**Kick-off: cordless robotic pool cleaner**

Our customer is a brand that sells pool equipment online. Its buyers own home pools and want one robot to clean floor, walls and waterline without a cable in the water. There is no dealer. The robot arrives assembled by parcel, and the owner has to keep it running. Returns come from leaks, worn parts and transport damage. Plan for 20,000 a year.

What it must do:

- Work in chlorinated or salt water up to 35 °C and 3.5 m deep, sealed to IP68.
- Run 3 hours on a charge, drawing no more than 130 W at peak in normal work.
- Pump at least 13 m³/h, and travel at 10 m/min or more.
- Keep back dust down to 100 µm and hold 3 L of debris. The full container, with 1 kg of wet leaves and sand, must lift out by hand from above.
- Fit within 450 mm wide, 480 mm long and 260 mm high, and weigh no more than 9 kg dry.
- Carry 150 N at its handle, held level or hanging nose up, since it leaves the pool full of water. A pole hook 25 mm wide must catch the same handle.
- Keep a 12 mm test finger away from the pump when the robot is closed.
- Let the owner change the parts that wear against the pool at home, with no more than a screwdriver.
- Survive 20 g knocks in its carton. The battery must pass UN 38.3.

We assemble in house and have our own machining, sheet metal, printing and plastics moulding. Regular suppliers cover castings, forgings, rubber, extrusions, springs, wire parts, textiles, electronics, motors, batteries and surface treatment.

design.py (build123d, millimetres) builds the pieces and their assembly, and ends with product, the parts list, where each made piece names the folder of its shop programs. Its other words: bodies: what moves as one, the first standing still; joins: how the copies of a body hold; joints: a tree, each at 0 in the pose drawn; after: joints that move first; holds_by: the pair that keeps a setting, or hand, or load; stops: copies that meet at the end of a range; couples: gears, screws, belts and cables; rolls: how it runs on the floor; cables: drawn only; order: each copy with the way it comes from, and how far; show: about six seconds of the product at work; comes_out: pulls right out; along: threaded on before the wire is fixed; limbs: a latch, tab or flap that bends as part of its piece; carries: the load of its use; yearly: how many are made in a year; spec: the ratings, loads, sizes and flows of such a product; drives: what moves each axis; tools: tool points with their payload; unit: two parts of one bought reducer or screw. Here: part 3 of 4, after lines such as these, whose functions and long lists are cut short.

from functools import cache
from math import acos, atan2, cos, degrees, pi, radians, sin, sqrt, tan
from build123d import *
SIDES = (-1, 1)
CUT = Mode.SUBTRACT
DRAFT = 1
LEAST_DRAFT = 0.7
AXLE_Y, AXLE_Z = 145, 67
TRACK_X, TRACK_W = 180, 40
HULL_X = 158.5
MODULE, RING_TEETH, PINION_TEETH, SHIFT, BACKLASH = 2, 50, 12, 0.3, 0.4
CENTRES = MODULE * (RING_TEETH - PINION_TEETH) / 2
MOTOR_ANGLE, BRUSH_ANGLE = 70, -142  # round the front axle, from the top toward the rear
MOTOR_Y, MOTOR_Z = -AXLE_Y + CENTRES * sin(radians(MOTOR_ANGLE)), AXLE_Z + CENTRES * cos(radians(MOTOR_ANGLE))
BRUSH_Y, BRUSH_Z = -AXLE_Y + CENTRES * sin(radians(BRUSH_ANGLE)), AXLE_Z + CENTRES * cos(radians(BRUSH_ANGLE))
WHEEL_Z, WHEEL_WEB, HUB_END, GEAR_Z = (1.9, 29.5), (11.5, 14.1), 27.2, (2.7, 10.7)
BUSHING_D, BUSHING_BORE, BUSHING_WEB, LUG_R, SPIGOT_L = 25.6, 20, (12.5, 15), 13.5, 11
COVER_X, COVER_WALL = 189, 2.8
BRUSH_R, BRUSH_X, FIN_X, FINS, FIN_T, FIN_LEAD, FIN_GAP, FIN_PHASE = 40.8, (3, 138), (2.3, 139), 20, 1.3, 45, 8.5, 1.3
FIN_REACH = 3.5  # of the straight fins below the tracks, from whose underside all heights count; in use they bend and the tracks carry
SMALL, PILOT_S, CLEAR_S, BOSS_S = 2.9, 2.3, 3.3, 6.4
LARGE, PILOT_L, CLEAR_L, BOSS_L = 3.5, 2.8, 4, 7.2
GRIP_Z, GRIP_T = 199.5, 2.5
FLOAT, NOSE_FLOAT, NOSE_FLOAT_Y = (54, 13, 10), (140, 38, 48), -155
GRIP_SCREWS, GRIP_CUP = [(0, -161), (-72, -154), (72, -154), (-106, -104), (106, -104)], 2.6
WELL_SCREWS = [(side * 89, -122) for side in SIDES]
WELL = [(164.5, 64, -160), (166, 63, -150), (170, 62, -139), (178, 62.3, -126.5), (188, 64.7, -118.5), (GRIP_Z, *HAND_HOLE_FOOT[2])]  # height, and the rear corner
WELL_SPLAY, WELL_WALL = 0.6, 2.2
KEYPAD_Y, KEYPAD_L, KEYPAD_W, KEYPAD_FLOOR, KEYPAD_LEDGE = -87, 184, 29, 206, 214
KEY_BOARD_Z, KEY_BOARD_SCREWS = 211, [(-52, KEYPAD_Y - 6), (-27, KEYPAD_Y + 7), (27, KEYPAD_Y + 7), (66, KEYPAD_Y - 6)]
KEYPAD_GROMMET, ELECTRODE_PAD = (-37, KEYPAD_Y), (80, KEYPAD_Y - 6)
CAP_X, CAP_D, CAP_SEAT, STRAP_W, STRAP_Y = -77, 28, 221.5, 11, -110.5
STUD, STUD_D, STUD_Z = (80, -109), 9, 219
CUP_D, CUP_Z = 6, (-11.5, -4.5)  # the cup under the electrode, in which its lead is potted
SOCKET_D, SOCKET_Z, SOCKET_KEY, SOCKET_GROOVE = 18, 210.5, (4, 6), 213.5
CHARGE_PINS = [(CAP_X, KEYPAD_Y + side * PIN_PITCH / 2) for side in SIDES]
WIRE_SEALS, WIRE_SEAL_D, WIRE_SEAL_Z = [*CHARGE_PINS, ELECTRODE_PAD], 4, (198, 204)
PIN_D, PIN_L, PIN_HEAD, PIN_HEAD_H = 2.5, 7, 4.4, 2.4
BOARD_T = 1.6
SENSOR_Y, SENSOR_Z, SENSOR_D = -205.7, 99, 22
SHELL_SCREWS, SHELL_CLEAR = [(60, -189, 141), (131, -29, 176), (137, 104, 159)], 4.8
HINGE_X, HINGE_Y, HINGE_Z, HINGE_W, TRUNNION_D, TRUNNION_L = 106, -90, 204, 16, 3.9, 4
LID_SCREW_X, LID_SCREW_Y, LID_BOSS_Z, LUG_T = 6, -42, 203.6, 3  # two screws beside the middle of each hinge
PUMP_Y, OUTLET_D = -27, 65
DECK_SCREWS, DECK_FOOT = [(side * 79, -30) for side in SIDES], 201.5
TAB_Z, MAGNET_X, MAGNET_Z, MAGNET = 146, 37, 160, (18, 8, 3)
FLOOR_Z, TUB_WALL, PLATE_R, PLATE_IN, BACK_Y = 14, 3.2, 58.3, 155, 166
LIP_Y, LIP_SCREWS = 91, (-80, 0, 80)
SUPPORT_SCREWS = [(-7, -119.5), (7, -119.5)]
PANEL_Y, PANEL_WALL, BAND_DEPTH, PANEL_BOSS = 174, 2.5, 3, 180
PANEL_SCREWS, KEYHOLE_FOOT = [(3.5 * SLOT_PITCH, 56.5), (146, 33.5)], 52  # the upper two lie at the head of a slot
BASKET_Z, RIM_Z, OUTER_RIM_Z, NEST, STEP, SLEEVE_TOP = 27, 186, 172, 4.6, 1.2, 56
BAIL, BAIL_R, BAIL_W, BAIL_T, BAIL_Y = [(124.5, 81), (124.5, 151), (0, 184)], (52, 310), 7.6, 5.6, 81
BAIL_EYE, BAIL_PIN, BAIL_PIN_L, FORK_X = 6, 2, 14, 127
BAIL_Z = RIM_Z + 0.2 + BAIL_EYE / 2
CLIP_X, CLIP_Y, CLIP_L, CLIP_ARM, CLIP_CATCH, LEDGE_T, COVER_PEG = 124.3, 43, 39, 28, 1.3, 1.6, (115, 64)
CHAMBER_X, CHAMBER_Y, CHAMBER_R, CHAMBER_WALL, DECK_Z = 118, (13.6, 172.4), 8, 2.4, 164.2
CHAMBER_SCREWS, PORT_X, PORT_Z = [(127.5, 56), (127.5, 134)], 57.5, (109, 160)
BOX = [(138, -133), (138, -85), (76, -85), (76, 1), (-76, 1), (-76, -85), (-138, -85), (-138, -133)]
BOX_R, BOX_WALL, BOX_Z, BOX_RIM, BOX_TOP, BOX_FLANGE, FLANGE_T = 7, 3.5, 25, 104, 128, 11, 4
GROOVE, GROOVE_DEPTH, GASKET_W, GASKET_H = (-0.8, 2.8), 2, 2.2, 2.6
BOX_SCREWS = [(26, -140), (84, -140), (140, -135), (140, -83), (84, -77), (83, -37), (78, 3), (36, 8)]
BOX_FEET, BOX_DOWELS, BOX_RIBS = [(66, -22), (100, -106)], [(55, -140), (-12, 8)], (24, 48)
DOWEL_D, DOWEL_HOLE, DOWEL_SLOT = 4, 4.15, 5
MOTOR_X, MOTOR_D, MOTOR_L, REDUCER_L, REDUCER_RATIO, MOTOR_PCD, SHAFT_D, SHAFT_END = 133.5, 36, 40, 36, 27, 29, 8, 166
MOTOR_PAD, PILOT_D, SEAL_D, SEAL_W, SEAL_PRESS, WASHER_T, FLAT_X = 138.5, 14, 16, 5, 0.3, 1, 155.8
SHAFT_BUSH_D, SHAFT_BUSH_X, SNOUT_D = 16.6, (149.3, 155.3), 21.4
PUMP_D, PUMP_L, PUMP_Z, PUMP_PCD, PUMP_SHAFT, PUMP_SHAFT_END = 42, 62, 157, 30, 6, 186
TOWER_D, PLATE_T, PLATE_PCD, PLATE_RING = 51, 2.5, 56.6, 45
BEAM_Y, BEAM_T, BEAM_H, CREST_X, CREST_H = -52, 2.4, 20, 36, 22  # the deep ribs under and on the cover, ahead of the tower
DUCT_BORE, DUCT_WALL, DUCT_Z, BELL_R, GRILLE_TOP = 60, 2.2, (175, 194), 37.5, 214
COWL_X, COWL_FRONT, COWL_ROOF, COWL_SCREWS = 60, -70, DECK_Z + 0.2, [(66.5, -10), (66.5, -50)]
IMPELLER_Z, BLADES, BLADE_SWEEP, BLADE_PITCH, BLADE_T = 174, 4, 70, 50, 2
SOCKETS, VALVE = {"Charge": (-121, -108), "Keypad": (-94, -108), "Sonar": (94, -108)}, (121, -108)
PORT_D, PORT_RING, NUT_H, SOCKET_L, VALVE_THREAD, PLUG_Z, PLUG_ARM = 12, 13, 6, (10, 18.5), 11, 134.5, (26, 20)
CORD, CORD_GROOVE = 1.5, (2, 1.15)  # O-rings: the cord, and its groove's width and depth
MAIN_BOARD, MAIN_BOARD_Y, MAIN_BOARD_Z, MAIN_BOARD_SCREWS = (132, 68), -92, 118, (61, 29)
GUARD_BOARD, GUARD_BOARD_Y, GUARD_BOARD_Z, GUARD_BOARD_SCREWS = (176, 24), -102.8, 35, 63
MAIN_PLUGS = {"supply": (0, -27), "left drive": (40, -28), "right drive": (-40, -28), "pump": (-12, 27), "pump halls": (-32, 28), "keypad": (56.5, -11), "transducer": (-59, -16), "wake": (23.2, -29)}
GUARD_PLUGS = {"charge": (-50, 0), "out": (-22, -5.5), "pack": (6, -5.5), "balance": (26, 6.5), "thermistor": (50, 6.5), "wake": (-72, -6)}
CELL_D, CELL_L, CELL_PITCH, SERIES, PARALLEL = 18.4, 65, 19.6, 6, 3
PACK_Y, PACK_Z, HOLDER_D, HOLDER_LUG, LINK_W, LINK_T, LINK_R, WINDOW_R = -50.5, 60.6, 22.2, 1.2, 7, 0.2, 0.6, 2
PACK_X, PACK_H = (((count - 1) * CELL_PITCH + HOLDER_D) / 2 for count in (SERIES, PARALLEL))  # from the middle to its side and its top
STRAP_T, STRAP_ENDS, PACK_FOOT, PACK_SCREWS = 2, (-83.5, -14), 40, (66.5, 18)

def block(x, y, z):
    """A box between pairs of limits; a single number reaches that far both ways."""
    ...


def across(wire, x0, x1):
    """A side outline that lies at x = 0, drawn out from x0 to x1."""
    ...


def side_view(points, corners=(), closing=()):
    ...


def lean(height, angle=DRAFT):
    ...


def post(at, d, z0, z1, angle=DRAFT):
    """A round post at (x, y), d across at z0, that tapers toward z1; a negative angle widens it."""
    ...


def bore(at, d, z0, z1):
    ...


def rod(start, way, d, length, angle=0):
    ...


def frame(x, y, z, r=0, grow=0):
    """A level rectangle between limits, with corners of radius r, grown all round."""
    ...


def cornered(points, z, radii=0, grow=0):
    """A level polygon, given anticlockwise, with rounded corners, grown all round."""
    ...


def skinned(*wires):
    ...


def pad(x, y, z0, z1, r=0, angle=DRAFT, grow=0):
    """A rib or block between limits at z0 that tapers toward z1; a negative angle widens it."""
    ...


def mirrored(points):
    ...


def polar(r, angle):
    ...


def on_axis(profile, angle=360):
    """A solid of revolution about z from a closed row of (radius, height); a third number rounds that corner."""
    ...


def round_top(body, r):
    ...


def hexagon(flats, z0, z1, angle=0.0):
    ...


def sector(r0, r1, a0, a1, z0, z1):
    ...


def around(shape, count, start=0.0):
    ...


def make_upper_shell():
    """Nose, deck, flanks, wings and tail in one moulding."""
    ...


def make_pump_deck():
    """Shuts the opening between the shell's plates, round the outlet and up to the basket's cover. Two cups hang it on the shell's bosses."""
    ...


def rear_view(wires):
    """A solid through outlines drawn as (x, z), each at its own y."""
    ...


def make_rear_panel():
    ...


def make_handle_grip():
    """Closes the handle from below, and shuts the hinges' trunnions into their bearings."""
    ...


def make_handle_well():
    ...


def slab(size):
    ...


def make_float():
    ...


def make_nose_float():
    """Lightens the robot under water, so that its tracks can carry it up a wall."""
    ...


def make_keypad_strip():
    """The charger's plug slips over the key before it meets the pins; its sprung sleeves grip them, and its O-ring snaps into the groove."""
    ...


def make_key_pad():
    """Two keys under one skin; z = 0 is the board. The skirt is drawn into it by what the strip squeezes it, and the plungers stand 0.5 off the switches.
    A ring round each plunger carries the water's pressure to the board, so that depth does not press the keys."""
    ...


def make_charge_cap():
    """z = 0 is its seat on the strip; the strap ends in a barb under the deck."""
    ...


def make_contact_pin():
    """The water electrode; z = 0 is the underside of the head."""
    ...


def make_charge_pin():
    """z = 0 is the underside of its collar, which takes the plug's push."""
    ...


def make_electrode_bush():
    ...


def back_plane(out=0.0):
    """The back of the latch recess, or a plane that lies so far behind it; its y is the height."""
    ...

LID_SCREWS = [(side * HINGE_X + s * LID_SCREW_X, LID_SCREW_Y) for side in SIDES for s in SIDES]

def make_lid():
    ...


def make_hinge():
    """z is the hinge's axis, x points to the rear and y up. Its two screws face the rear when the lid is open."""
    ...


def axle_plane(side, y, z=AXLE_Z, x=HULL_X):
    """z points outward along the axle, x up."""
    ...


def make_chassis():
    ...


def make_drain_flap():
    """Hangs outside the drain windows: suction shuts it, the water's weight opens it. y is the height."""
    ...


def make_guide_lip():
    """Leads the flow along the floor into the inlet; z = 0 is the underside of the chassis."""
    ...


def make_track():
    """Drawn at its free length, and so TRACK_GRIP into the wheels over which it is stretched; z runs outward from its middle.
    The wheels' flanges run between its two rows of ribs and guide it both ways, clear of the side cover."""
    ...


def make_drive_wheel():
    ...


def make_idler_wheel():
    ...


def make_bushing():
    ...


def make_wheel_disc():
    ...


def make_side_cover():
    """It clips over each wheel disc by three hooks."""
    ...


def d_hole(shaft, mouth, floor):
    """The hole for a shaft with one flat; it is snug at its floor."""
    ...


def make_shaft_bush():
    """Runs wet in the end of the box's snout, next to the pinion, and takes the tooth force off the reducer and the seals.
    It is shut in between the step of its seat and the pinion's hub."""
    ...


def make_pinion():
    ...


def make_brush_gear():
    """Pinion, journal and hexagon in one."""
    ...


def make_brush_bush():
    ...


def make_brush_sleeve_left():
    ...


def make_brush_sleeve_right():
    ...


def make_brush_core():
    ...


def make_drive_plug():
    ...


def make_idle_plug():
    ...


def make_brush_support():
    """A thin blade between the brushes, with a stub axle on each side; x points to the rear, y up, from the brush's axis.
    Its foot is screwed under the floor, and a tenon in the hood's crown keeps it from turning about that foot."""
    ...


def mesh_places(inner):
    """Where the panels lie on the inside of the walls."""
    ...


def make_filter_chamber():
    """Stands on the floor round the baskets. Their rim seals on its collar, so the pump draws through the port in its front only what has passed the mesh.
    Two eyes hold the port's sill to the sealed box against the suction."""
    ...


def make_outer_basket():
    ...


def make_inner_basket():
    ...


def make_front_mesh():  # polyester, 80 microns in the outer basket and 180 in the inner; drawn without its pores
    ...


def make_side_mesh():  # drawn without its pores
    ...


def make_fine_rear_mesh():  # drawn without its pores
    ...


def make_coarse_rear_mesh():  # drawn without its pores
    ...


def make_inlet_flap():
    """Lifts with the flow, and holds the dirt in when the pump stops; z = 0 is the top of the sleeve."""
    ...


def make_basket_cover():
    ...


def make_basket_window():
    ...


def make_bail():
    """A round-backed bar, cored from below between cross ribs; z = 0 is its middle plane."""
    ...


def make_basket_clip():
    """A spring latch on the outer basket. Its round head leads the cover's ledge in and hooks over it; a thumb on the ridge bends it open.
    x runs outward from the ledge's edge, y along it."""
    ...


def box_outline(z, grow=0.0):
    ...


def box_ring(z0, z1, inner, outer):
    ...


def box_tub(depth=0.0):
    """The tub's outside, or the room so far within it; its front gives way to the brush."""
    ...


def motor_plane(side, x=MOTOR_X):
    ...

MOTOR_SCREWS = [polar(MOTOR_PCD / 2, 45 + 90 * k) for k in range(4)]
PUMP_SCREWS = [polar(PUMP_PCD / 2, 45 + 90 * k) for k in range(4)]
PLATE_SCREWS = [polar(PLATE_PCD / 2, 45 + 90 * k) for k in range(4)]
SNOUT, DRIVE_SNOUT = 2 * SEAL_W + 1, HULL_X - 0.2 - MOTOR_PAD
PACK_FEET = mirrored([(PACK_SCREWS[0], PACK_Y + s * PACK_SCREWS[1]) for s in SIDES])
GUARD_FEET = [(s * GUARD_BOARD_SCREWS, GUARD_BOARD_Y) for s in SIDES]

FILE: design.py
MAIN_FEET = [(sx * MAIN_BOARD_SCREWS[0], MAIN_BOARD_Y + sy * MAIN_BOARD_SCREWS[1]) for sx in SIDES for sy in SIDES]


def seal_bore(floor, pilot):
    """Along z: a pilot for the motor up to the floor, then the seat of two lip seals with its lead-in."""
    r = SEAL_D / 2
    return on_axis([(0, -1), (pilot / 2, -1), (pilot / 2, floor), (r, floor), (r, floor + SNOUT - 0.6), (r + 0.4, floor + SNOUT), (0, floor + SNOUT)])


def ring_groove(inner, z):
    """For an O-ring of that bore, sunk into a face at z that looks up."""
    r, (wide, deep) = (inner + CORD) / 2, CORD_GROOVE
    return on_axis([(r - wide / 2, z - deep), (r + wide / 2, z - deep), (r + wide / 2, z + 1), (r - wide / 2, z + 1)])


def motor_holes(side):
    wall, r, (seat, end) = MOTOR_PAD - MOTOR_X, SHAFT_BUSH_D / 2, (x - MOTOR_X for x in (SHAFT_BUSH_X[0], MOTOR_PAD + DRIVE_SNOUT))
    mouth = on_axis([(0, seat), (r, seat), (r, end - 3), (r + 0.4, end), (0, end)])
    return [motor_plane(side) * hole for hole in (seal_bore(wall, PILOT_D + 0.1) + mouth, *(bore(at, CLEAR_S, -1, wall) for at in MOTOR_SCREWS))]


def cradle():
    """Beds the pack: a sill under each holder, and ribs that bear on the holders' lugs, from the rear wall and from a bulkhead in front."""
    floor, end, top = BOX_Z + BOX_WALL - 1, CELL_L / 2 + HOLDER_LUG, PACK_Z + CELL_PITCH - 2
    sills = [pad(PACK_X, (y - 1.5, y + 1.5), floor, PACK_Z - PACK_H) for y in (PACK_Y + s * (CELL_L / 2 - 1) for s in SIDES)]
    spans = ((PACK_Y + end + 0.4, BOX[3][1] - 2.5), (GUARD_BOARD_Y + GUARD_BOARD[1] / 2 + 1, PACK_Y - end - 0.4))
    ribs = [pad((k * CELL_PITCH - 0.8, k * CELL_PITCH + 0.8), y, top, floor, angle=-0.55) for k in (-2, 0, 2) for y in spans]
    bulkhead = pad(BOX[2][0] + 4, (PACK_Y - end - 2.6, PACK_Y - end - 0.6), PACK_Z, floor, angle=-0.55) & box_tub(BOX_WALL / 2)
    return [*sills, *ribs, bulkhead]


@cache
def make_box():
    floor = BOX_Z + BOX_WALL
    with BuildPart() as box:
        add([box_tub(), box_ring(BOX_RIM - FLANGE_T, BOX_RIM, -2, BOX_FLANGE)])
        add([post(at, BOSS_S, BOX_RIM - 1, BOX_RIM - 11) for at in mirrored(BOX_SCREWS)])
        add([pad((x - 1, x + 1), (-112, -6), BOX_Z, BOX_Z - 5) for x in (s * rib for rib in BOX_RIBS for s in SIDES)] + [pad(70, (y - 1, y + 1), BOX_Z, BOX_Z - 5) for y in (-92, -66, -40)])
        add(box_tub(BOX_WALL), mode=CUT)
        add(box_ring(BOX_RIM - GROOVE_DEPTH, BOX_RIM + 1, *GROOVE), mode=CUT)
        add([post(at, PILOT_S + 0.1, BOX_RIM, BOX_RIM - 9.7, 0.6) for at in mirrored(BOX_SCREWS)], mode=CUT)
        add([post(at, DOWEL_D, BOX_RIM, BOX_RIM + FLANGE_T - 0.5, 2) for at in BOX_DOWELS] + cradle())
        # a seat for each gearmotor, inside and outside, and the snout with its seals and its bush, which lies in the chassis's saddle
        for s in SIDES:
            add(Plane.YZ * skinned(*[cornered([(MOTOR_Y - 14.3, MOTOR_Z - 15), (MOTOR_Y + 14.3, MOTOR_Z - 15), (MOTOR_Y + 15, BOX_RIM - 2.5), (MOTOR_Y - 15, BOX_RIM - 2.5)], s * x) for x in (136, MOTOR_PAD)]))
            add([pad((s * MOTOR_X, s * 136), (MOTOR_Y + y - 2.5, MOTOR_Y + y + 2.5), MOTOR_Z + 14, MOTOR_Z - 50, angle=0) & box_tub(BOX_WALL / 2) for _, y in MOTOR_SCREWS[::2]])
            add(motor_plane(s, MOTOR_PAD) * post((0, 0), SNOUT_D, 0, DRIVE_SNOUT, 0.6))
            add(motor_holes(s), mode=CUT)
        # bosses for the pack's strap and the protection board; the feet are blind from below
        for at, top in [(at, PACK_FOOT) for at in PACK_FEET] + [(at, GUARD_BOARD_Z) for at in GUARD_FEET]:
            add(post(at, BOSS_S, floor - 1, top))
            add(post(at, PILOT_S + 0.1, top, top - 8.5, 0.6), mode=CUT)
        for at in mirrored(BOX_FEET):
            add(post(at, BOSS_L, floor - 1, BOX_Z + 13.5))
            add(post(at, PILOT_L, BOX_Z, BOX_Z + 11.3, 0.6), mode=CUT)
    return box.part


@cache
def make_gasket():
    middle = sum(GROOVE) / 2
    with BuildPart() as gasket:
        add(box_ring(0, GASKET_H, middle - GASKET_W / 2, middle + GASKET_W / 2))
    return gasket.part


def box_dome(depth=0.0):
    tower = post((0, PUMP_Y), TOWER_D - 2 * depth, PUMP_Z - depth, BOX_TOP - 8, -DRAFT)
    return round_top(skinned(box_outline(BOX_RIM - depth, -depth), box_outline(BOX_TOP - depth, -depth - 0.45)), depth / 2) + tower


def boss_cores(grow=0.0):
    return [post((x, PUMP_Y + y), 3.6 + 2 * grow, BOX_TOP - BOX_WALL - 1, PUMP_Z - 11 + grow, 0.6) for x, y in PLATE_SCREWS]


@cache
def make_box_cover():
    with BuildPart() as cover:
        add([box_dome(), box_ring(BOX_RIM, BOX_RIM + FLANGE_T, -2, BOX_FLANGE)])
        add([post((x, PUMP_Y + y), BOSS_S, PUMP_Z, BOX_TOP - 1, -0.6) for x, y in PLATE_SCREWS])
        # ribs, of which three locate the cowl; two gussets carry its side walls on to the chamber
        front, side = COWL_FRONT - 1.3, COWL_X - DUCT_WALL - 1.3
        add([pad((x - 1, x + 1), (-128, front), BOX_TOP, BOX_TOP + 5) for x in (-54, -16, 16, 54)] + [pad(72, (-105, -103), BOX_TOP, BOX_TOP + 5)])
        add([pad((s * side - 1, s * side + 1), (-36, -6), BOX_TOP, BOX_TOP + 5) for s in SIDES])
        add([pad((s * (COWL_X - 2.5), s * (COWL_X + 0.3)), (BOX[3][1] - 2, BOX[3][1] + BOX_FLANGE - 0.1), BOX_RIM + 1, BOX_TOP, angle=LEAST_DRAFT) for s in SIDES])
        # two deep ribs carry the water's pressure to the side walls, so that the tower stays upright and the impeller clear of its duct
        add(skinned(*[frame(x, (front - 1, front + 1), BOX_TOP + z, 0, -lean(z, LEAST_DRAFT)) for x, z in ((72, 0), (72, 5), (CREST_X, CREST_H))]))
        add(box_dome(BOX_WALL), mode=CUT)
        add(pad(BOX[2][0], (BEAM_Y - BEAM_T / 2, BEAM_Y + BEAM_T / 2), BOX_TOP - BOX_WALL, BOX_TOP - BOX_WALL - BEAM_H, angle=LEAST_DRAFT) & box_dome(BOX_WALL / 2))
        add([post(at, BOSS_S, BOX_TOP - 2, MAIN_BOARD_Z) for at in MAIN_FEET + mirrored(COWL_SCREWS)])
        add([bore(at, PILOT_S, MAIN_BOARD_Z, MAIN_BOARD_Z + 8.5) for at in MAIN_FEET] + [bore(at, PILOT_S, BOX_TOP, BOX_TOP - 8) for at in mirrored(COWL_SCREWS)], mode=CUT)
        add([bore((0, PUMP_Y), PUMP_D + 0.6, PUMP_Z - BOX_WALL - 1, PUMP_Z + 1), Pos(0, PUMP_Y) * ring_groove(PLATE_RING, PUMP_Z)], mode=CUT)
        add([bore((x, PUMP_Y + y), PILOT_S, PUMP_Z, PUMP_Z - 8.5) for x, y in PLATE_SCREWS] + boss_cores(), mode=CUT)
        add([bore(at, CLEAR_S, BOX_RIM - 1, BOX_RIM + FLANGE_T + 1) for at in mirrored(BOX_SCREWS)], mode=CUT)
        # one dowel locates the cover; the other's hole is a slot that points at it
        near, far = (Vector(*at) for at in BOX_DOWELS)
        with BuildSketch(Plane.XY.offset(BOX_RIM)):
            with Locations(near):
                Circle(DOWEL_HOLE / 2)
            with Locations(far):
                SlotOverall(DOWEL_SLOT, DOWEL_HOLE, rotation=degrees(atan2(near.Y - far.Y, near.X - far.X)))
        extrude(amount=FLANGE_T, mode=CUT)
        add([bore(at, PORT_D + 0.3, BOX_TOP - 4, BOX_TOP + 1) for at in (*SOCKETS.values(), VALVE)], mode=CUT)
    return cover.part


@cache
def make_motor_plate():
    """Shuts the cover's tower and carries the pump motor and its seals. It lies in the pump's stream, and leads the motor's heat into it (under 1 K/W)."""
    with BuildPart() as plate:
        with BuildSketch():
            Circle(TOWER_D / 2)
            for turn in (-45, 45):
                SlotCenterToCenter(PLATE_PCD, BOSS_S, rotation=turn)
            with Locations(*PUMP_SCREWS, *PLATE_SCREWS):
                Circle(CLEAR_S / 2, mode=CUT)
        extrude(amount=PLATE_T)
        add(post((0, 0), SNOUT_D - 0.6, PLATE_T, PLATE_T + SNOUT))
        add(seal_bore(PLATE_T, PILOT_D + 0.1), mode=CUT)
    return plate.part


# ================================================================ pump; z is the height above the floor
def blade(under=None, reach=0.0):
    """A left-handed helical blade, which lifts the water as it turns anticlockwise; with under, all that lies between its middle and that height."""
    sections = []
    for k in range(7):
        angle = -reach + (BLADE_SWEEP + 2 * reach) * k / 6
        z = IMPELLER_Z + 3 + BLADE_PITCH * angle / 360
        low, high = (under, z + BLADE_T / 2) if under else (z, z + BLADE_T)
        r0, r1 = 6 - reach / 4, DUCT_BORE / 2 - 1 + reach
        sections.append(Rot(Z=-angle) * Wire.make_polygon([(r0, 0, low), (r1 + (lean(high - low, 4) if under else 0), 0, low), (r1, 0, high), (r0, 0, high)]))
    return Solid.make_loft(sections)


@cache
def make_impeller():
    top = PUMP_SHAFT_END + 3.2
    with BuildPart() as impeller:
        add(on_axis([(0, IMPELLER_Z), (6.6, IMPELLER_Z), (6.45, top), (0, top)]))
        add(around(blade(IMPELLER_Z - 1, 0.5) - post((0, 0), 12.6, IMPELLER_Z - 1, top, -0.55), BLADES), mode=CUT)  # under each blade the hub's draft runs the other way
        add(around(blade(), BLADES))
        add([d_hole(PUMP_SHAFT, IMPELLER_Z, PUMP_SHAFT_END), on_axis([(0, top - 4), (1.7, top - 4), (1.7, top - 1.8), (3.5, top), (0, top)])], mode=CUT)
    return impeller.part


LUG_Z, LUG_ANGLES = DUCT_Z[1] - 2.5, (45, 135, 225, 315)


def cowl_body(depth=0.0):
    """The cowl over the pump motor's tower, or the room so far within it; it is open toward the chamber."""
    return round_top(pad(COWL_X, (COWL_FRONT - PUMP_Y, 80), BOX_TOP - depth, COWL_ROOF + DUCT_WALL - depth, 30, grow=-depth), depth / 2)


def bell(depth=0.0):
    """The duct's bore with its bell mouth, or a body that lies so far outside it."""
    (z0, z1), r = DUCT_Z, DUCT_BORE / 2 + depth
    return on_axis([(0, COWL_ROOF - 1 + depth), (BELL_R + depth, COWL_ROOF - 1 + depth), (BELL_R + depth, COWL_ROOF + depth), (r + 0.25, z0 + depth / 3), (r, z1), (0, z1)])


def behind_cowl():
    """The chamber's front wall and collar, with play; the cowl's roof laps over the deck."""
    face = CHAMBER_Y[0] - PUMP_Y - 0.5
    low = (face - lean(DECK_Z - BOX_TOP), BOX_TOP - 1)
    return across(side_view([low, (face, COWL_ROOF), (face + 1.1, COWL_ROOF), (face + 1.1, 170)], (1, 2), [(90, 170), (90, low[1])]), -70, 70)


@cache
def make_duct():
    """Leads the water from the chamber's port, round the pump motor's tower, to the impeller."""
    z1, r = DUCT_Z[1], DUCT_BORE / 2
    with BuildPart() as duct:
        add([cowl_body(), bell(DUCT_WALL)])
        add([pad((s * (COWL_X - 4), s * (x + 4.5)), (y - PUMP_Y - 5, y - PUMP_Y + 5), BOX_TOP, BOX_TOP + 2.4, angle=0) for x, y in COWL_SCREWS for s in SIDES])
        add([sector(r + 1, r + 6, a - 7, a + 7, LUG_Z, z1) for a in LUG_ANGLES])
        add([cowl_body(DUCT_WALL), bell(), behind_cowl()], mode=CUT)
        add([bore((x, y - PUMP_Y), CLEAR_S, BOX_TOP - 1, BOX_TOP + 3) for x, y in mirrored(COWL_SCREWS)], mode=CUT)
    return duct.part


BAYONET_TURN = -22


@cache
def make_impeller_cover():
    """Hub, middle ring and ten spokes. Its four hooks twist under the duct's lugs, past a round ridge; the swirl drives them home."""
    z0, r = DUCT_Z[1], DUCT_BORE / 2
    low = GRILLE_TOP - 9
    with BuildPart() as cover:
        add(on_axis([(r + 0.1, z0), (r + DUCT_WALL + 0.1, z0), (r + DUCT_WALL - 0.15, GRILLE_TOP), (r - 0.15, GRILLE_TOP)]))
        add(on_axis([(18, GRILLE_TOP), (19.6, GRILLE_TOP), (19.45, low), (18.15, low)]))
        add(on_axis([(0, low), (8.45, low), (8.6, GRILLE_TOP), (7, GRILLE_TOP), (6.85, low + 1.6), (0, low + 1.6)]))
        add(around(pad((7.6, r + 1), 0.8, GRILLE_TOP, low), 10, 90))
        for a in LUG_ANGLES:
            stem = [polar(r + 2.9, a - 11.5), polar(r + 6, a - 11.5), polar(r + 6, a - 7.3), polar(r + 2.9, a - 7.3)]
            add([sector(r + 1, r + 4, a - 11.2, a - 7.6, z0, z0 + 2.8), skinned(cornered(stem, LUG_Z - 0.1), cornered(stem, z0 + 2.8, 0, -0.08))])
            add([sector(r + 2.9, r + 6, a - 11.5, a + 11, LUG_Z - 2.3, LUG_Z - 0.1), Rot(Z=a + 8.5) * rod((r + 3.1, 0, LUG_Z - 0.6), (1, 0, 0), 2, 2.7)])
    return cover.part


# ================================================================ battery
CELL_GRID = [((i - (SERIES - 1) / 2) * CELL_PITCH, (j - (PARALLEL - 1) / 2) * CELL_PITCH) for i in range(SERIES) for j in range(PARALLEL)]


@cache
def make_cell_holder():
    """z = 0 is the plane of the cells' ends, which bear on round lugs between the links; y is up."""
    gaps = [((i - (SERIES - 2) / 2) * CELL_PITCH, s * CELL_PITCH / 2) for i in range(SERIES - 1) for s in SIDES]
    with BuildPart() as holder:
        add([post(at, HOLDER_D, 0, -7) for at in CELL_GRID] + [post(at, 10, 0, -7) for at in gaps])
        add([post(at, CELL_D + 0.1, 0, -7, -0.6) for at in CELL_GRID], mode=CUT)
        add([post(at, 12, 0, HOLDER_LUG) for at in gaps])
        add([post(at, 5.8, -8, 2) for at in gaps], mode=CUT)
    return holder.part


def under_strap(depth=0.0):
    """The room under the pack's strap, or a body that lies so far outside it."""
    top, half = PACK_Z + PACK_H + depth, PACK_X + 0.2 + depth
    foot = (half + lean(top - PACK_FOOT + 1), PACK_FOOT - 1)
    return rear_view([(y, lambda d: cornered([(-foot[0], foot[1]), foot, (half, top), (-half, top)], d, (0, 0, 1 + depth, 1 + depth))) for y in (-100, 0)])


def between_strap_ends():
    """The strap's ends lean, as the halves of its mould shut on each other there."""
    return pad(80, STRAP_ENDS, PACK_Z + PACK_H + STRAP_T + 0.5, PACK_FOOT, angle=-3, grow=-2)


@cache
def make_pack_strap():
    """Holds the pack down in its cradle, and lies between the links and the pump motor's can."""
    with BuildPart() as strap:
        add(under_strap(STRAP_T) & between_strap_ends())
        add(pad(PACK_SCREWS[0] + 4.2, 100, PACK_FOOT, PACK_FOOT + 2.4, angle=0.6) & between_strap_ends())
        add([under_strap(), *(bore(at, CLEAR_S, PACK_FOOT - 1, PACK_FOOT + 3) for at in PACK_FEET)], mode=CUT)
    return strap.part


def link_shape(columns):
    """The outline of a link over one or two columns of cells, with a solder tab on top, and its windows."""
    x, y = (columns - 1) * CELL_PITCH / 2 + LINK_W / 2, (PARALLEL - 1) * CELL_PITCH / 2 + LINK_W / 2
    tab = y + 7
    rim = [(-x, -y), (x, -y), (x, y), (2, y), (2, tab), (-2, tab), (-2, y), (-x, y)]
    w = (CELL_PITCH - LINK_W) / 2
    return rim, [[(-w, c - w), (w, c - w), (w, c + w), (-w, c + w)] for c in (-CELL_PITCH / 2, CELL_PITCH / 2) if columns > 1]


def link(columns):
    rim, windows = link_shape(columns)
    with BuildPart() as strip:
        add(Face(cornered(rim, 0, LINK_R), [cornered(window, 0, WINDOW_R) for window in windows]))
        extrude(amount=LINK_T, dir=(0, 0, 1))
    return strip.part


@cache
def make_cell_link():
    return link(2)


@cache
def make_end_link():
    return link(1)


def board(size, holes, d, r=2):
    with BuildPart() as bare:
        with BuildSketch():
            RectangleRounded(*size, r)
            with Locations(*holes):
                Circle(d / 2, mode=CUT)
        extrude(amount=BOARD_T)
    return bare.part


MAIN_HOLES = [(x, y - MAIN_BOARD_Y) for x, y in MAIN_FEET]
GUARD_HOLES = [(x, 0) for x, _ in GUARD_FEET]
KEY_BOARD, KEY_BOARD_X, KEY_BOARD_R = (144, 23), 12, 8
KEY_HOLES = [(x - KEY_BOARD_X, y - KEYPAD_Y) for x, y in KEY_BOARD_SCREWS]


@cache
def make_main_board():
    return board(MAIN_BOARD, MAIN_HOLES, 3.2)


@cache
def make_protection_board():
    return board(GUARD_BOARD, GUARD_HOLES, 3.2)


@cache
def make_keypad_board():
    return board(KEY_BOARD, KEY_HOLES, 2.7, KEY_BOARD_R)


# ================================================================ bought parts
def bought(*profile, less=()):
    with BuildPart() as part:
        add(on_axis(profile))
        if less:
            add(less, mode=CUT)
    return part.part


def recess(z, d):
    return [block(d * 0.45, d * 0.09, (z - d * 0.4, z + 1)), block(d * 0.09, d * 0.45, (z - d * 0.4, z + 1))]


@cache
def tapping_screw(d, length):
    r, head, high = d / 2, round(1.9 * d, 1) / 2, 0.83 * d
    return bought((0, -length), (0.1 * d, -length), (r, 0.8 * d - length), (r, 0), (head, 0), (head, 0.48 * d), (0.66 * head, high), (0, high), less=recess(high, d))


@cache
def pan_screw(length):
    return bought((0, -length), (1.15, -length), (1.5, 0.36 - length), (1.5, 0), (2.8, 0), (2.8, 1.08), (1.6, 2.4), (0, 2.4), less=recess(2.4, 3))


@cache
def sunk_screw(length):
    return bought((0, -length), (1.2, -length), (1.5, 0.3 - length), (1.5, -1.86), (3.36, 0), (0, 0), less=[hexagon(2, 0, -1.3)])


def ring(inner, outer, high):
    return bought((inner / 2, 0), (outer / 2, 0), (outer / 2, high), (inner / 2, high))


def lip_seal(shaft):
    """Its rubber case is larger than the seat that it is sold for."""
    r = (SEAL_D + SEAL_PRESS) / 2
    return bought((shaft / 2, 0), (r - 0.4, 0), (r, 0.5), (r, SEAL_W), (r - 1.2, SEAL_W), (r - 1.2, 1.4), (shaft / 2 + 1.2, 1.4), (shaft / 2 + 1.2, SEAL_W - 1), (shaft / 2, SEAL_W - 1))


def tapped(points, depth=8):
    return [{"male": False, "d": 3, "pitch": 0.5, "from": [x, y, z], "to": [x, y, z - depth]} for x, y, z in points]


def motor_can(d, z0, z1, shaft, pilot=0.0, screws=()):
    """A motor's or reducer's case along z, with the room of its rotor and the holes of its face screws."""
    nose = [(PILOT_D / 2, z1), (PILOT_D / 2, z1 + pilot), (shaft / 2 + 0.05, z1 + pilot)] if pilot else [(shaft / 2 + 0.05, z1)]
    room = [(shaft / 2 + 0.05, z1 - 9), (d / 4 + 0.3, z1 - 9), (d / 4 + 0.3, z0 + 6), (shaft / 2 + 0.05, z0 + 6), (shaft / 2 + 0.05, z0)]
    return bought((d / 2 - 1, z0), (d / 2, z0 + 1), (d / 2, z1 - 0.5), (d / 2 - 0.5, z1), *nose, *room, less=[bore(at, 3, z1, z1 - 8) for at in screws])


def motor_shaft(d, z0, z1, shaft, end, flat=None):
    """The rotor that turns in such a case, with its shaft; from flat on, the shaft has a flat and a tapped end."""
    profile = [(0, z0 + 0.5), (shaft / 2, z0 + 0.5), (shaft / 2, z0 + 6.1), (d / 4, z0 + 6.1), (d / 4, z1 - 9.1), (shaft / 2, z1 - 9.1), (shaft / 2, end - 0.4), (shaft / 2 - 0.4, end), (0, end)]
    return bought(*profile, less=[block((shaft / 2 - 1, shaft), shaft, (flat, end)), bore((0, 0), 3, end, end - 8)] if flat else ())


def cell():
    return bought((0, 0), (8.8, 0), (CELL_D / 2, 0.5), (CELL_D / 2, 63.3), (8.8, 63.8), (3.3, 63.8), (3.3, CELL_L), (0, CELL_L))


def bulkhead_fitting(body, thread, r):
    """A socket or valve for a hole in the cover: z = 0 is the face of its flange, with the O-ring's groove; the thread points up, the body of radius r down."""
    return bought((0, -body), (r - 0.8, -body), (r, 0.8 - body), (r, -3), (9.5, -3), (9.5, 0), (PORT_D / 2, 0), (PORT_D / 2, thread - 0.5), (PORT_D / 2 - 0.5, thread), (0, thread),
                  less=[ring_groove(PORT_RING, 0)])


def port_nut():
    with BuildPart() as part:
        add(hexagon(18, 0, NUT_H))
        add(bore((0, 0), PORT_D, 0, NUT_H), mode=CUT)
    return part.part


PLUG_GRIP = BOX_TOP - BOX_WALL + SOCKET_L[1] - PLUG_Z


def angled_plug():
    """z = 0 is the mouth of its nut; the lead leaves toward +y."""
    arm, high = PLUG_ARM
    with BuildPart() as part:
        add(on_axis([(PORT_D / 2, 0), (7.5, 0), (7.5, 12), (6.5, 12), (6.5, high + 3.5), (5, high + 5), (0, high + 5), (0, PLUG_GRIP), (PORT_D / 2, PLUG_GRIP)]))
        add(rod((0, 0, high), (0, 1, 0), 9.6, arm, 2))
    return part.part


def potting():
    """Resin round the end of the electrode and its lead."""
    low, floor = CUP_Z
    return bought((1, low), (CUP_D / 2 + 0.1, low), (CUP_D / 2, floor), (PIN_D / 2, floor), (PIN_D / 2, -PIN_L), (1, -PIN_L))


def transducer():
    """z = 0 is its face; the flange lies behind the nose's wall."""
    return bought((0, 0), (SENSOR_D / 2 - 0.5, 0), (SENSOR_D / 2, -0.5), (SENSOR_D / 2, -4), (13.5, -4), (13.5, -6), (9, -6), (9, -16), (0, -16))


def thermistor():
    """A film sensor that lies on a cell; z is the cell's axis."""
    with BuildPart() as part:
        add(sector(CELL_D / 2, CELL_D / 2 + 1, -14, 14, 0, 12))
    return part.part


def port_thread(male, length):
    return [{"male": male, "d": PORT_D, "pitch": 1, "from": [0, 0, 0], "to": [0, 0, length]}]


def locking(length, head=0.0):
    """The thread of an M3 screw whose head bears at z = 0, or is sunk so far."""
    return [{"male": True, "d": 3, "pitch": 0.5, "from": [0, 0, -head], "to": [0, 0, -length]}]


# ================================================================ places
UP, DOWN, FRONT, REAR, LEFT, RIGHT = (0, 0, 1), (0, 0, -1), (0, -1, 0), (0, 1, 0), (-1, 0, 0), (1, 0, 0)
AXLES = [(side, y) for y in (-AXLE_Y, AXLE_Y) for side in SIDES]
GRIP_TOP, PUMP_TOP, SEAL_X = GRIP_Z + GRIP_T, PUMP_Z + PLATE_T, MOTOR_PAD
REDUCER_X, MOTOR_BACK = MOTOR_X - REDUCER_L, MOTOR_X - REDUCER_L - MOTOR_L


def head_to(way, *at):
    """The place of a screw or washer whose head looks that way."""
    return Plane(at, z_dir=way).location


def in_mesh(side, angle, x=HULL_X):
    """The place of a pinion inside the front wheel's ring, turned so that their teeth mesh."""
    turn = -side * angle
    return axle_plane(side, -AXLE_Y, x=x).location * Rot(Z=turn) * Pos(CENTRES, 0) * Rot(Z=-turn * RING_TEETH / PINION_TEETH)


def along_x(*at):
    return Plane(at, x_dir=(0, 1, 0), z_dir=(1, 0, 0)).location


def along_side(side, x):
    return Plane((side * x, 0, AXLE_Z), x_dir=(0, side, 0), z_dir=(side, 0, 0)).location


def pack_end(side):
    return Plane((0, PACK_Y + side * CELL_L / 2, PACK_Z), x_dir=(-side, 0, 0), z_dir=(0, side, 0)).location

def cell_place(x, z):
    way = 1 if round(x / CELL_PITCH + (SERIES - 1) / 2) % 2 else -1
    return head_to((0, way, 0), x, PACK_Y - way * CELL_L / 2, PACK_Z + z)


def on_latch(side, out):
    return back_plane(out).location * Pos(-side * MAGNET_X, MAGNET_Z + 1.5)


if __name__ == "__main__":
    here = Pos(0, 0, FIN_REACH)
    pump = here * Pos(0, PUMP_Y, 0)
    small, long_small, large, long_large = tapping_screw(SMALL, 9.5), tapping_screw(SMALL, 13), tapping_screw(LARGE, 13), tapping_screw(LARGE, 16)
    washer, drive_seal, pump_seal, one_cell, one_magnet = ring(3.6, 7.5, WASHER_T), lip_seal(SHAFT_D), lip_seal(PUMP_SHAFT), cell(), slab(MAGNET)
    motor, rotor = motor_can(MOTOR_D, MOTOR_BACK, REDUCER_X, 4), motor_shaft(MOTOR_D, MOTOR_BACK, REDUCER_X, 4, REDUCER_X + 0.2)
    reducer = motor_can(MOTOR_D, REDUCER_X, MOTOR_X, SHAFT_D, 4, MOTOR_SCREWS)
    output = motor_shaft(MOTOR_D, REDUCER_X, MOTOR_X, SHAFT_D, SHAFT_END, FLAT_X - 0.5)
    socket, one_plug, one_nut, port_ring = bulkhead_fitting(*SOCKET_L, 6.5), angled_plug(), port_nut(), Torus((PORT_RING + CORD) / 2, CORD / 2)
    under_cover, half_groove = BOX_TOP - BOX_WALL, CORD_GROOVE[1] / 2
    fine, coarse = mesh_places(False), mesh_places(True)
    grommet = bought((2, -4), (3.9, -4), (5.1, -2.2), (4.35, -2.2), (4.35, 0), (5.6, 0), (5.6, 1.5), (2, 1.5))
    wire_seal = ring(2, WIRE_SEAL_D, WIRE_SEAL_Z[1] - WIRE_SEAL_Z[0])
    assembly = Compound(children=[
        here * make_chassis(),  # Chassis-1
        here * make_upper_shell(),  # Upper shell-1
        *[here * head_to(DOWN, x, y, top - 2.5) * large for x, y, top in mirrored(SHELL_SCREWS)],  # Shell screw
        here * make_rear_panel(),  # Rear panel-1
        *[here * head_to(REAR, x, PANEL_BOSS + 2.4, z) * large for x, z in mirrored(PANEL_SCREWS)],  # Panel screw
        here * Plane((0, BACK_Y + 0.2, 0), x_dir=(-1, 0, 0), z_dir=REAR).location * make_drain_flap(),  # Drain flap-1
        here * Pos(0, LIP_Y, FLOOR_Z) * make_guide_lip(),  # Guide lip-1
        *[here * head_to(DOWN, x, LIP_Y, FLOOR_Z - 2.5) * small for x in LIP_SCREWS],  # Lip screw
        here * make_pump_deck(),  # Pump deck-1
        *[here * head_to(DOWN, *at, DECK_FOOT - 2) * small for at in DECK_SCREWS],  # Deck screw
        here * make_handle_grip(),  # Handle grip-1
        *[here * head_to(DOWN, *at, GRIP_Z + GRIP_CUP) * small for at in GRIP_SCREWS],  # Grip screw
        here * make_handle_well(),  # Handle well-1
        *[here * head_to(DOWN, *at, GRIP_Z - 2.5) * long_small for at in WELL_SCREWS],  # Well screw
        *[here * Pos(s * 33, -158, GRIP_TOP) * Rot(Z=s * 5) * make_float() for s in SIDES],  # Float
        here * Pos(0, NOSE_FLOAT_Y, WELL[0][0] - WELL_WALL - NOSE_FLOAT[2]) * make_nose_float(),  # Nose float-1
        here * head_to(FRONT, 0, SENSOR_Y, SENSOR_Z) * transducer(),  # Transducer-1
        here * make_keypad_strip(),  # Keypad strip-1
        here * Pos(0, KEYPAD_Y, KEY_BOARD_Z + BOARD_T) * make_key_pad(),  # Key pad-1
        here * Pos(KEY_BOARD_X, KEYPAD_Y, KEY_BOARD_Z) * make_keypad_board(),  # Keypad board-1
        *[here * Pos(*at, KEY_BOARD_Z + BOARD_T) * tapping_screw(2.2, 6.5) for at in KEY_BOARD_SCREWS],  # Keypad screw
        here * Pos(*KEYPAD_GROMMET, KEYPAD_FLOOR) * grommet,  # Grommet-1
        *[here * Pos(*at, WIRE_SEAL_Z[0]) * wire_seal for at in WIRE_SEALS],  # Wire seal
        *[here * Pos(*at, SOCKET_Z) * make_charge_pin() for at in CHARGE_PINS],  # Charge pin
        here * Pos(*STUD, STUD_Z) * make_contact_pin(),  # Contact pin-1
        here * Pos(*STUD, STUD_Z) * make_electrode_bush(),  # Electrode bush-1
        here * Pos(*STUD, STUD_Z) * potting(),  # Potting-1
        here * Pos(CAP_X, KEYPAD_Y, CAP_SEAT) * make_charge_cap(),  # Charge cap-1
        here * make_lid(),  # Lid-1
        *[here * along_x(s * HINGE_X, HINGE_Y, HINGE_Z) * make_hinge() for s in SIDES],  # Hinge
        *[here * head_to(DOWN, *at, LID_BOSS_Z - LUG_T) * small for at in LID_SCREWS],  # Lid screw
        *[here * on_latch(s, MAGNET[2] + 0.5) * one_magnet for s in SIDES],  # Lid magnet
        *[here * on_latch(s, 0) * one_magnet for s in SIDES],  # Shell magnet
        *[here * along_side(s, TRACK_X) * make_track() for s in SIDES],  # Track
        *[here * axle_plane(s, -AXLE_Y).location * make_drive_wheel() for s in SIDES],  # Drive wheel
        *[here * axle_plane(s, AXLE_Y).location * make_idler_wheel() for s in SIDES],  # Idler wheel
        *[here * axle_plane(*at).location * make_bushing() for at in AXLES],  # Bushing
        *[here * axle_plane(*at).location * make_wheel_disc() for at in AXLES],  # Wheel disc
        *[here * axle_plane(*at).location * Pos(0, 0, BUSHING_WEB[1] + 2.5) * long_large for at in AXLES],  # Axle screw
        *[here * along_side(s, COVER_X) * make_side_cover() for s in SIDES],  # Side cover
        *[here * in_mesh(s, MOTOR_ANGLE) * make_pinion() for s in SIDES],  # Pinion
        *[here * in_mesh(s, MOTOR_ANGLE, HULL_X + GEAR_Z[1] - 0.05) * sunk_screw(8) for s in SIDES],  # Pinion screw
        *[here * in_mesh(s, BRUSH_ANGLE) * make_brush_gear() for s in SIDES],  # Brush gear
        *[here * axle_plane(s, BRUSH_Y, BRUSH_Z).location * make_brush_bush() for s in SIDES],  # Brush bush
        here * in_mesh(-1, BRUSH_ANGLE, 0) * make_brush_sleeve_left(),  # Brush sleeve left-1
        here * in_mesh(1, BRUSH_ANGLE, 0) * make_brush_sleeve_right(),  # Brush sleeve right-1
        *[here * in_mesh(s, BRUSH_ANGLE, 0) * make_brush_core() for s in SIDES],  # Brush core
        *[here * in_mesh(s, BRUSH_ANGLE, BRUSH_X[1]) * Rot(X=180) * make_drive_plug() for s in SIDES],  # Drive plug
        *[here * in_mesh(s, BRUSH_ANGLE, BRUSH_X[0]) * make_idle_plug() for s in SIDES],  # Idle plug
        here * along_x(0, BRUSH_Y, BRUSH_Z) * make_brush_support(),  # Brush support-1
        *[here * head_to(DOWN, *at, FLOOR_Z - 2.5) * small for at in SUPPORT_SCREWS],  # Support screw
        here * make_filter_chamber(),  # Filter chamber-1
        *[here * Pos(*at, BOX_Z + 1.4) * small for at in mirrored(CHAMBER_SCREWS)],  # Chamber screw
        here * make_box(),  # Box-1
        *[here * head_to(DOWN, *at, BOX_Z - 2.5) * large for at in mirrored(BOX_FEET)],  # Foot screw
        here * Pos(0, 0, BOX_RIM - GROOVE_DEPTH) * make_gasket(),  # Gasket-1
        here * make_box_cover(),  # Box cover-1
        *[here * Pos(*at, BOX_RIM + FLANGE_T) * long_small for at in mirrored(BOX_SCREWS)],  # Box screw
        *[here * motor_plane(s, 0).location * motor for s in SIDES],  # Drive motor
        *[here * motor_plane(s, 0).location * rotor for s in SIDES],  # Drive rotor
        *[here * motor_plane(s, 0).location * reducer for s in SIDES],  # Reducer
        *[here * in_mesh(s, MOTOR_ANGLE, 0) * output for s in SIDES],  # Reducer output
        *[here * motor_plane(s, SEAL_X + k * SEAL_W).location * drive_seal for k in range(2) for s in SIDES],  # Drive seal
        *[here * motor_plane(s, SHAFT_BUSH_X[0]).location * make_shaft_bush() for s in SIDES],  # Shaft bush
        *[here * motor_plane(s, MOTOR_PAD).location * Pos(*at) * washer for s in SIDES for at in MOTOR_SCREWS],  # Sealing washer
        *[pump * Pos(*at, PUMP_TOP) * washer for at in PUMP_SCREWS],  # Sealing washer
        *[here * motor_plane(s, MOTOR_PAD + WASHER_T).location * Pos(*at) * pan_screw(10) for s in SIDES for at in MOTOR_SCREWS],  # Motor screw
        *[pump * Pos(*at, PUMP_TOP + WASHER_T) * pan_screw(10) for at in PUMP_SCREWS],  # Motor screw
        pump * Pos(0, 0, PUMP_Z) * make_motor_plate(),  # Motor plate-1
        pump * Pos(0, 0, PUMP_Z - half_groove) * Torus((PLATE_RING + CORD) / 2, CORD / 2),  # Plate ring-1
        *[pump * Pos(*at, PUMP_TOP) * small for at in PLATE_SCREWS],  # Plate screw
        pump * motor_can(PUMP_D, PUMP_Z - PUMP_L, PUMP_Z, PUMP_SHAFT, 2, PUMP_SCREWS),  # Pump motor-1
        pump * motor_shaft(PUMP_D, PUMP_Z - PUMP_L, PUMP_Z, PUMP_SHAFT, PUMP_SHAFT_END, IMPELLER_Z),  # Pump rotor-1
        *[pump * Pos(0, 0, PUMP_TOP + k * SEAL_W) * pump_seal for k in range(2)],  # Pump seal
        pump * make_impeller(),  # Impeller-1
        pump * Pos(0, 0, PUMP_SHAFT_END + 3.15) * sunk_screw(8),  # Impeller screw-1
        pump * make_duct(),  # Duct-1
        *[here * Pos(*at, BOX_TOP + 2.4) * small for at in mirrored(COWL_SCREWS)],  # Duct screw
        pump * make_impeller_cover(),  # Impeller cover-1
        here * Pos(*SOCKETS["Charge"], under_cover) * socket,  # Charge socket-1
        here * Pos(*SOCKETS["Keypad"], under_cover) * socket,  # Keypad socket-1
        here * Pos(*SOCKETS["Sonar"], under_cover) * socket,  # Sonar socket-1
        here * Pos(*SOCKETS["Charge"], PLUG_Z) * one_plug,  # Charge plug-1
        here * Pos(*SOCKETS["Keypad"], PLUG_Z) * one_plug,  # Keypad plug-1
        here * Pos(*SOCKETS["Sonar"], PLUG_Z) * one_plug,  # Sonar plug-1
        here * head_to(DOWN, *VALVE, BOX_TOP) * bulkhead_fitting(8, VALVE_THREAD, 8.5),  # Relief valve-1
        *[here * Pos(*at, under_cover - half_groove) * port_ring for at in SOCKETS.values()],  # Port ring
        here * Pos(*VALVE, BOX_TOP + half_groove) * port_ring,  # Port ring-4
        *[here * Pos(*at, BOX_TOP) * one_nut for at in SOCKETS.values()],  # Port nut
        here * Pos(*VALVE, under_cover - NUT_H) * one_nut,  # Port nut-4
        here * Pos(0, MAIN_BOARD_Y, MAIN_BOARD_Z) * Rot(Y=180) * make_main_board(),  # Main board-1
        *[here * head_to(DOWN, *at, MAIN_BOARD_Z - BOARD_T) * small for at in MAIN_FEET],  # Board screw
        here * Pos(0, GUARD_BOARD_Y, GUARD_BOARD_Z) * make_protection_board(),  # Protection board-1
        *[here * Pos(*at, GUARD_BOARD_Z + BOARD_T) * small for at in GUARD_FEET],  # Board screw
        *[here * cell_place(*at) * one_cell for at in CELL_GRID],  # Cell
        here * Plane((CELL_PITCH / 2, PACK_Y - 8, PACK_Z + CELL_PITCH), x_dir=UP, z_dir=FRONT).location * thermistor(),  # Thermistor-1
        *[here * pack_end(s) * make_cell_holder() for s in SIDES],  # Cell holder
        *[here * pack_end(s) * Pos(k * CELL_PITCH, 0) * make_cell_link() for s, k in ((-1, -2), (-1, 0), (-1, 2), (1, -1), (1, 1))],  # Cell link
        *[here * pack_end(1) * Pos(-s * (SERIES - 1) / 2 * CELL_PITCH, 0) * make_end_link() for s in SIDES],  # End link
        here * make_pack_strap(),  # Pack strap-1
        *[here * Pos(*at, PACK_FOOT + 2.4) * small for at in PACK_FEET],  # Pack screw
        here * make_outer_basket(),  # Outer basket-1
        here * fine["front"][0] * make_front_mesh(),  # Fine front mesh-1
        *[here * place * make_side_mesh() for place in fine["side"]],  # Fine side mesh
        here * fine["rear"][0] * make_fine_rear_mesh(),  # Fine rear mesh-1
        here * make_inner_basket(),  # Inner basket-1
        here * coarse["front"][0] * make_front_mesh(),  # Coarse front mesh-1
        *[here * place * make_side_mesh() for place in coarse["side"]],  # Coarse side mesh
        here * coarse["rear"][0] * make_coarse_rear_mesh(),  # Coarse rear mesh-1
        here * Pos(0, 0, SLEEVE_TOP) * make_inlet_flap(),  # Inlet flap-1
        here * make_basket_cover(),  # Basket cover-1
        here * make_basket_window(),  # Basket window-1
        here * Pos(0, 0, BAIL_Z) * make_bail(),  # Bail-1
        *[here * head_to((-s, 0, 0), s * FORK_X, BAIL_Y, BAIL_Z) * ring(0.9, BAIL_PIN + 0.08, BAIL_PIN_L) for s in SIDES],  # Bail pin
        *[here * Plane((s * CLIP_X, CLIP_Y, 0), x_dir=(s, 0, 0), z_dir=UP).location * make_basket_clip() for s in SIDES],  # Basket clip
    ])


# ================================================================ the product
NAVY, BLACK, TRACK_GREY = "#14256b plastic", "#18181a plastic", "#b4b9be plastic"
GEARMOTOR = "brushless geared motor 36 mm 24 V 15 W 3800 rpm with Hall sensors, two-stage planetary 27:1"
PUMP_MOTOR = "brushless pump motor 42 mm 24 V 75 W 3200 rpm with Hall sensors and two ball bearings"
HANDS = (("left", 1, -1), ("right", 2, 1))


def made(material, finish, *names, **more):
    return {name: {"folder": name.lower().replace(" ", "_"), "material": material, "finish": finish, **more} for name in names}


def steel(size, *names, **more):
    return {name: {"bought": size, "material": "stainless steel 316", "finish": "stainless steel", **more} for name in names}


def each(name, *numbers):
    return [f"{name}-{n}" for n in numbers]


def all_of(name, count, first=1):
    return each(name, *range(first, first + count))


def put(copies, way=None, travel=30, **more):
    step = {"put": [copies] if isinstance(copies, str) else copies, **more}
    return {**step, "from": way, "travel": travel} if way else step


def both_sides(name, first=1, travel=45):
    return [put(f"{name}-{first + n - 1}", (s, 0, 0), travel) for _, n, s in HANDS]


def placed(x, y, z):
    """A point of the frame, with its height taken from the fins' tips."""
    return (x, y, z + FIN_REACH)


def hinge(name, body, at, axis=(1, 0, 0), on="frame", **more):
    return {"name": name, "type": "hinge", "on": on, "moves": body, "at": placed(*at), "axis": axis, **more}


def lead(d, colour, *points):
    """A cable on the frame through (point, direction) pairs."""
    return {"d": d, "finish": colour, "through": [["frame", placed(*at), way] for at, way in points]}


def on_main(plug, aside=0.0, down=0.0):
    x, y = MAIN_PLUGS[plug]
    return (aside - x, MAIN_BOARD_Y + y, MAIN_BOARD_Z - BOARD_T - down)


def on_guard(plug, aside=0.0, up=0.0):
    x, y = GUARD_PLUGS[plug]
    return (x + aside, GUARD_BOARD_Y + y, GUARD_BOARD_Z + BOARD_T + up)


def into_plug(name):
    x, y = SOCKETS[name]
    return [((x, y + PLUG_ARM[0] + ahead, PLUG_Z + PLUG_ARM[1]), FRONT) for ahead in (8, 0)]


def under_socket(name, aside=0.0):
    x, y = SOCKETS[name]
    return (x, y + aside, BOX_TOP - BOX_WALL - SOCKET_L[0]), DOWN


def loop(x0, x1, z, y=-28):
    """Spare length beside the cowl: rearward at x0, and forward again at x1."""
    return [((x0, y, z), REAR), (((x0 + x1) / 2, y + abs(x1 - x0) / 2, z), (x1 - x0, 0, 0)), ((x1, y, z), FRONT)]


def into_guard(plug, aside=0.0):
    return [(on_guard(plug, aside, up), DOWN) for up in (16, 0)]


def under_the_strap(x, z=28.6):
    """Along the pack toward its front, between the holders' rings."""
    return [((x, PACK_Y + y, PACK_Z + z), FRONT) for y in (28, -36)]


def hairpin(side, reach, z, aside=0.0):
    """A service loop under a drive motor: outward at the front, and back at the rear."""
    out, back, r = (side, 0, 0), (-side, 0, 0), 8 + aside
    return [((side * 55, GUARD_BOARD_Y - r, z), out), ((side * reach, GUARD_BOARD_Y - r, z), out), ((side * (reach + r), GUARD_BOARD_Y, z), REAR),
            ((side * reach, GUARD_BOARD_Y + r, z), back), ((side * 55, GUARD_BOARD_Y + r, z + 2), back)]


def into_main(plug, aside=0.0, straight=16):
    return [(on_main(plug, aside, down), UP) for down in (straight, 0)]


def tab(column, side):
    return (column * CELL_PITCH, PACK_Y + side * (CELL_L / 2 + LINK_T), PACK_Z + 29)


# Rails: 21.6 V from the 6S3P pack (9.6 Ah, 207 Wh) through the protection board's 10 A fuse, shunt and two switches: 2.9 A in a cycle, 6 A (130 W) at most, 9 A for a stall;
#   25.2 V, 4.5 A from the charger's pins through two blocking diodes on that board; 3.3 V, 1 A and 12 V, 50 mA from the main board's converter and regulator.
# Drive motors: 0.28 A under water, rated 0.9 A, 2 A at peak; each has an L6234 bridge (5 A; 0.6 W when rated) on the main board and one lead for three phases and three Hall sensors.
# Pump motor: 2.25 A at 15 m3/h and 5 kPa, rated 3.7 A, 5 A at peak; six MOSFETs (8 milliohms; 0.4 W in all when rated) with a current limit at 6 A,
#   a lead for its phases and one for its Hall sensors. No motor has a brake.
# Run time: pump 48 W, drives 12 W and boards 2 W empty nine tenths of the pack in 3 h; on the floor alone, at 13 m3/h, in 4 h.
#   The motor plate takes the pump motor's 9 W to the water; the 8 W that are left warm the box by 8 K.
# Cells: five balance leads and the thermistor go to the protection board. The gyroscope sits on the main board.
# Transducer: a screened lead to the main board's burst driver and tuned echo amplifier.
# Keys, lights and water electrode: the keypad board, and its seven-core lead to the main board. The electrode senses by its capacitance; its lead is water-blocked and potted.
# On and off: the three-core wake lead joins the boards. The power key, or the charger, boots the cell monitor, which then closes the pack's switches.
#   The power key is also the stop: the controller pulls the bridges' enable low and has the monitor open the switches and go to sleep (some microamps).
#   The drives also stop when the electrode is dry or the charger is in. Under water the controller ignores the keys, which the pressure does not press.
# The shell's three leads end in coded plugs, with slack to lift it off. In the box, each lead from cover to tub has 100 mm or more to spare.
RED, BLUE, GREY, DARK = "#c0281e plastic", "#2a55b8 plastic", "#8c8f92 plastic", "black rubber"
POLES = ((-1, DARK), (1, RED))
CHARGE_SPLIT = (CAP_X, KEYPAD_Y, 182)
cables = [
    *[lead(2.4, colour, (tab(s * 2.5, 1), (s, 1, 0)), ((s * 55, PACK_Y + 38, PACK_Z + 28.6), (s, -0.2, 0)), *under_the_strap(s * 58), ((s * 44, -93, 86), (-s, -0.3, -0.6)),
           ((s * 30, -104, 72), (-s, -0.5, -1)), *into_guard("pack", s * 2)) for s, colour in POLES],
    *[lead(1.2, BLUE, (tab(k, -1), FRONT), ((k * CELL_PITCH * 0.9 + 2, -93, 82), DOWN), *into_guard("balance", k * 2.5)) for k in (-2, 0, 2)],
    *[lead(1.2, BLUE, (tab(k, 1), FRONT), *under_the_strap(k * (CELL_PITCH + 0.8)), ((k * CELL_PITCH + 2, -95, 80), DOWN), *into_guard("balance", k * 2.5)) for k in SIDES],
    lead(1.2, GREY, ((CELL_PITCH / 2, PACK_Y - 20, PACK_Z + 29.3), (1, -0.3, 0)), ((CELL_PITCH - 1, PACK_Y - 26, PACK_Z + 29), FRONT), under_the_strap(CELL_PITCH - 1, 29)[1],
         ((30, -97, 78), (1, -0.3, -1)), *into_guard("thermistor")),
    # from the tub to the cover
    *[lead(2.4, colour, (on_guard("out", s * 2), UP), (on_guard("out", s * 2, 16), UP), ((-8, -112 + s * 1.3, 60), RIGHT), *hairpin(1, 85, 55, -s * 1.3),
           ((14, -110 + s * 1.3, 82), (-1, -0.6, 1)), *into_main("supply", s * 2, 18)) for s, colour in POLES],
    lead(2.4, GREY, (on_guard("wake"), UP), (on_guard("wake", 0, 8), UP), *hairpin(-1, 112, 53)[1:], ((-34, -104, 74), (0.6, -0.6, 1)), *into_main("wake", 0, 12)),
    *[lead(4, DARK, ((s * MOTOR_BACK, MOTOR_Y - 9.7, MOTOR_Z + 8), (-s, 0, 0)), ((s * 24, -113, 92), (-s, 0.2, 0)), ((s * 8, -106, 77), DOWN), ((s * 26, -108, 63), (s, -0.2, 0)),
           ((s * 46, -116, 80), (0, -0.2, 1)), *into_main(f"{hand} drive", 0, 11)) for hand, _, s in HANDS],
    *[lead(2, colour, under_socket("Charge", s * 1.2), ((-110, -115 + s * 1.2, 104), (1, -0.5, 0)), ((-70, -116 + s * 1.2, 101), RIGHT), ((-20, -103 + s * 1.2, 98), RIGHT),
           ((-6, -99 + s * 1.2, 86), DOWN), ((-32, -99 + s * 1.2, 70), (-1, 0, -0.3)), *into_guard("charge", s * 2)) for s, colour in POLES],
    # within the cover
    lead(3, DARK, ((6, PUMP_Y - 20.1, 97.5), (0.3, -1, 0)), *into_main("pump", 0, 6)),
    lead(2.4, GREY, ((12, PUMP_Y - 17.2, 99), (0.7, -1, 0)), *into_main("pump halls", 0, 6)),
    lead(3, GREY, under_socket("Keypad"), ((-83, -106, 105), RIGHT), (on_main("keypad", -8, 3.5), (1, 0, 0.2)), (on_main("keypad", 0, 2), (1, 0, 0.2))),
    lead(3, DARK, under_socket("Sonar"), ((84, -108, 104), LEFT), ((69, -108, 101.5), LEFT), *into_main("transducer", 0, 4)),
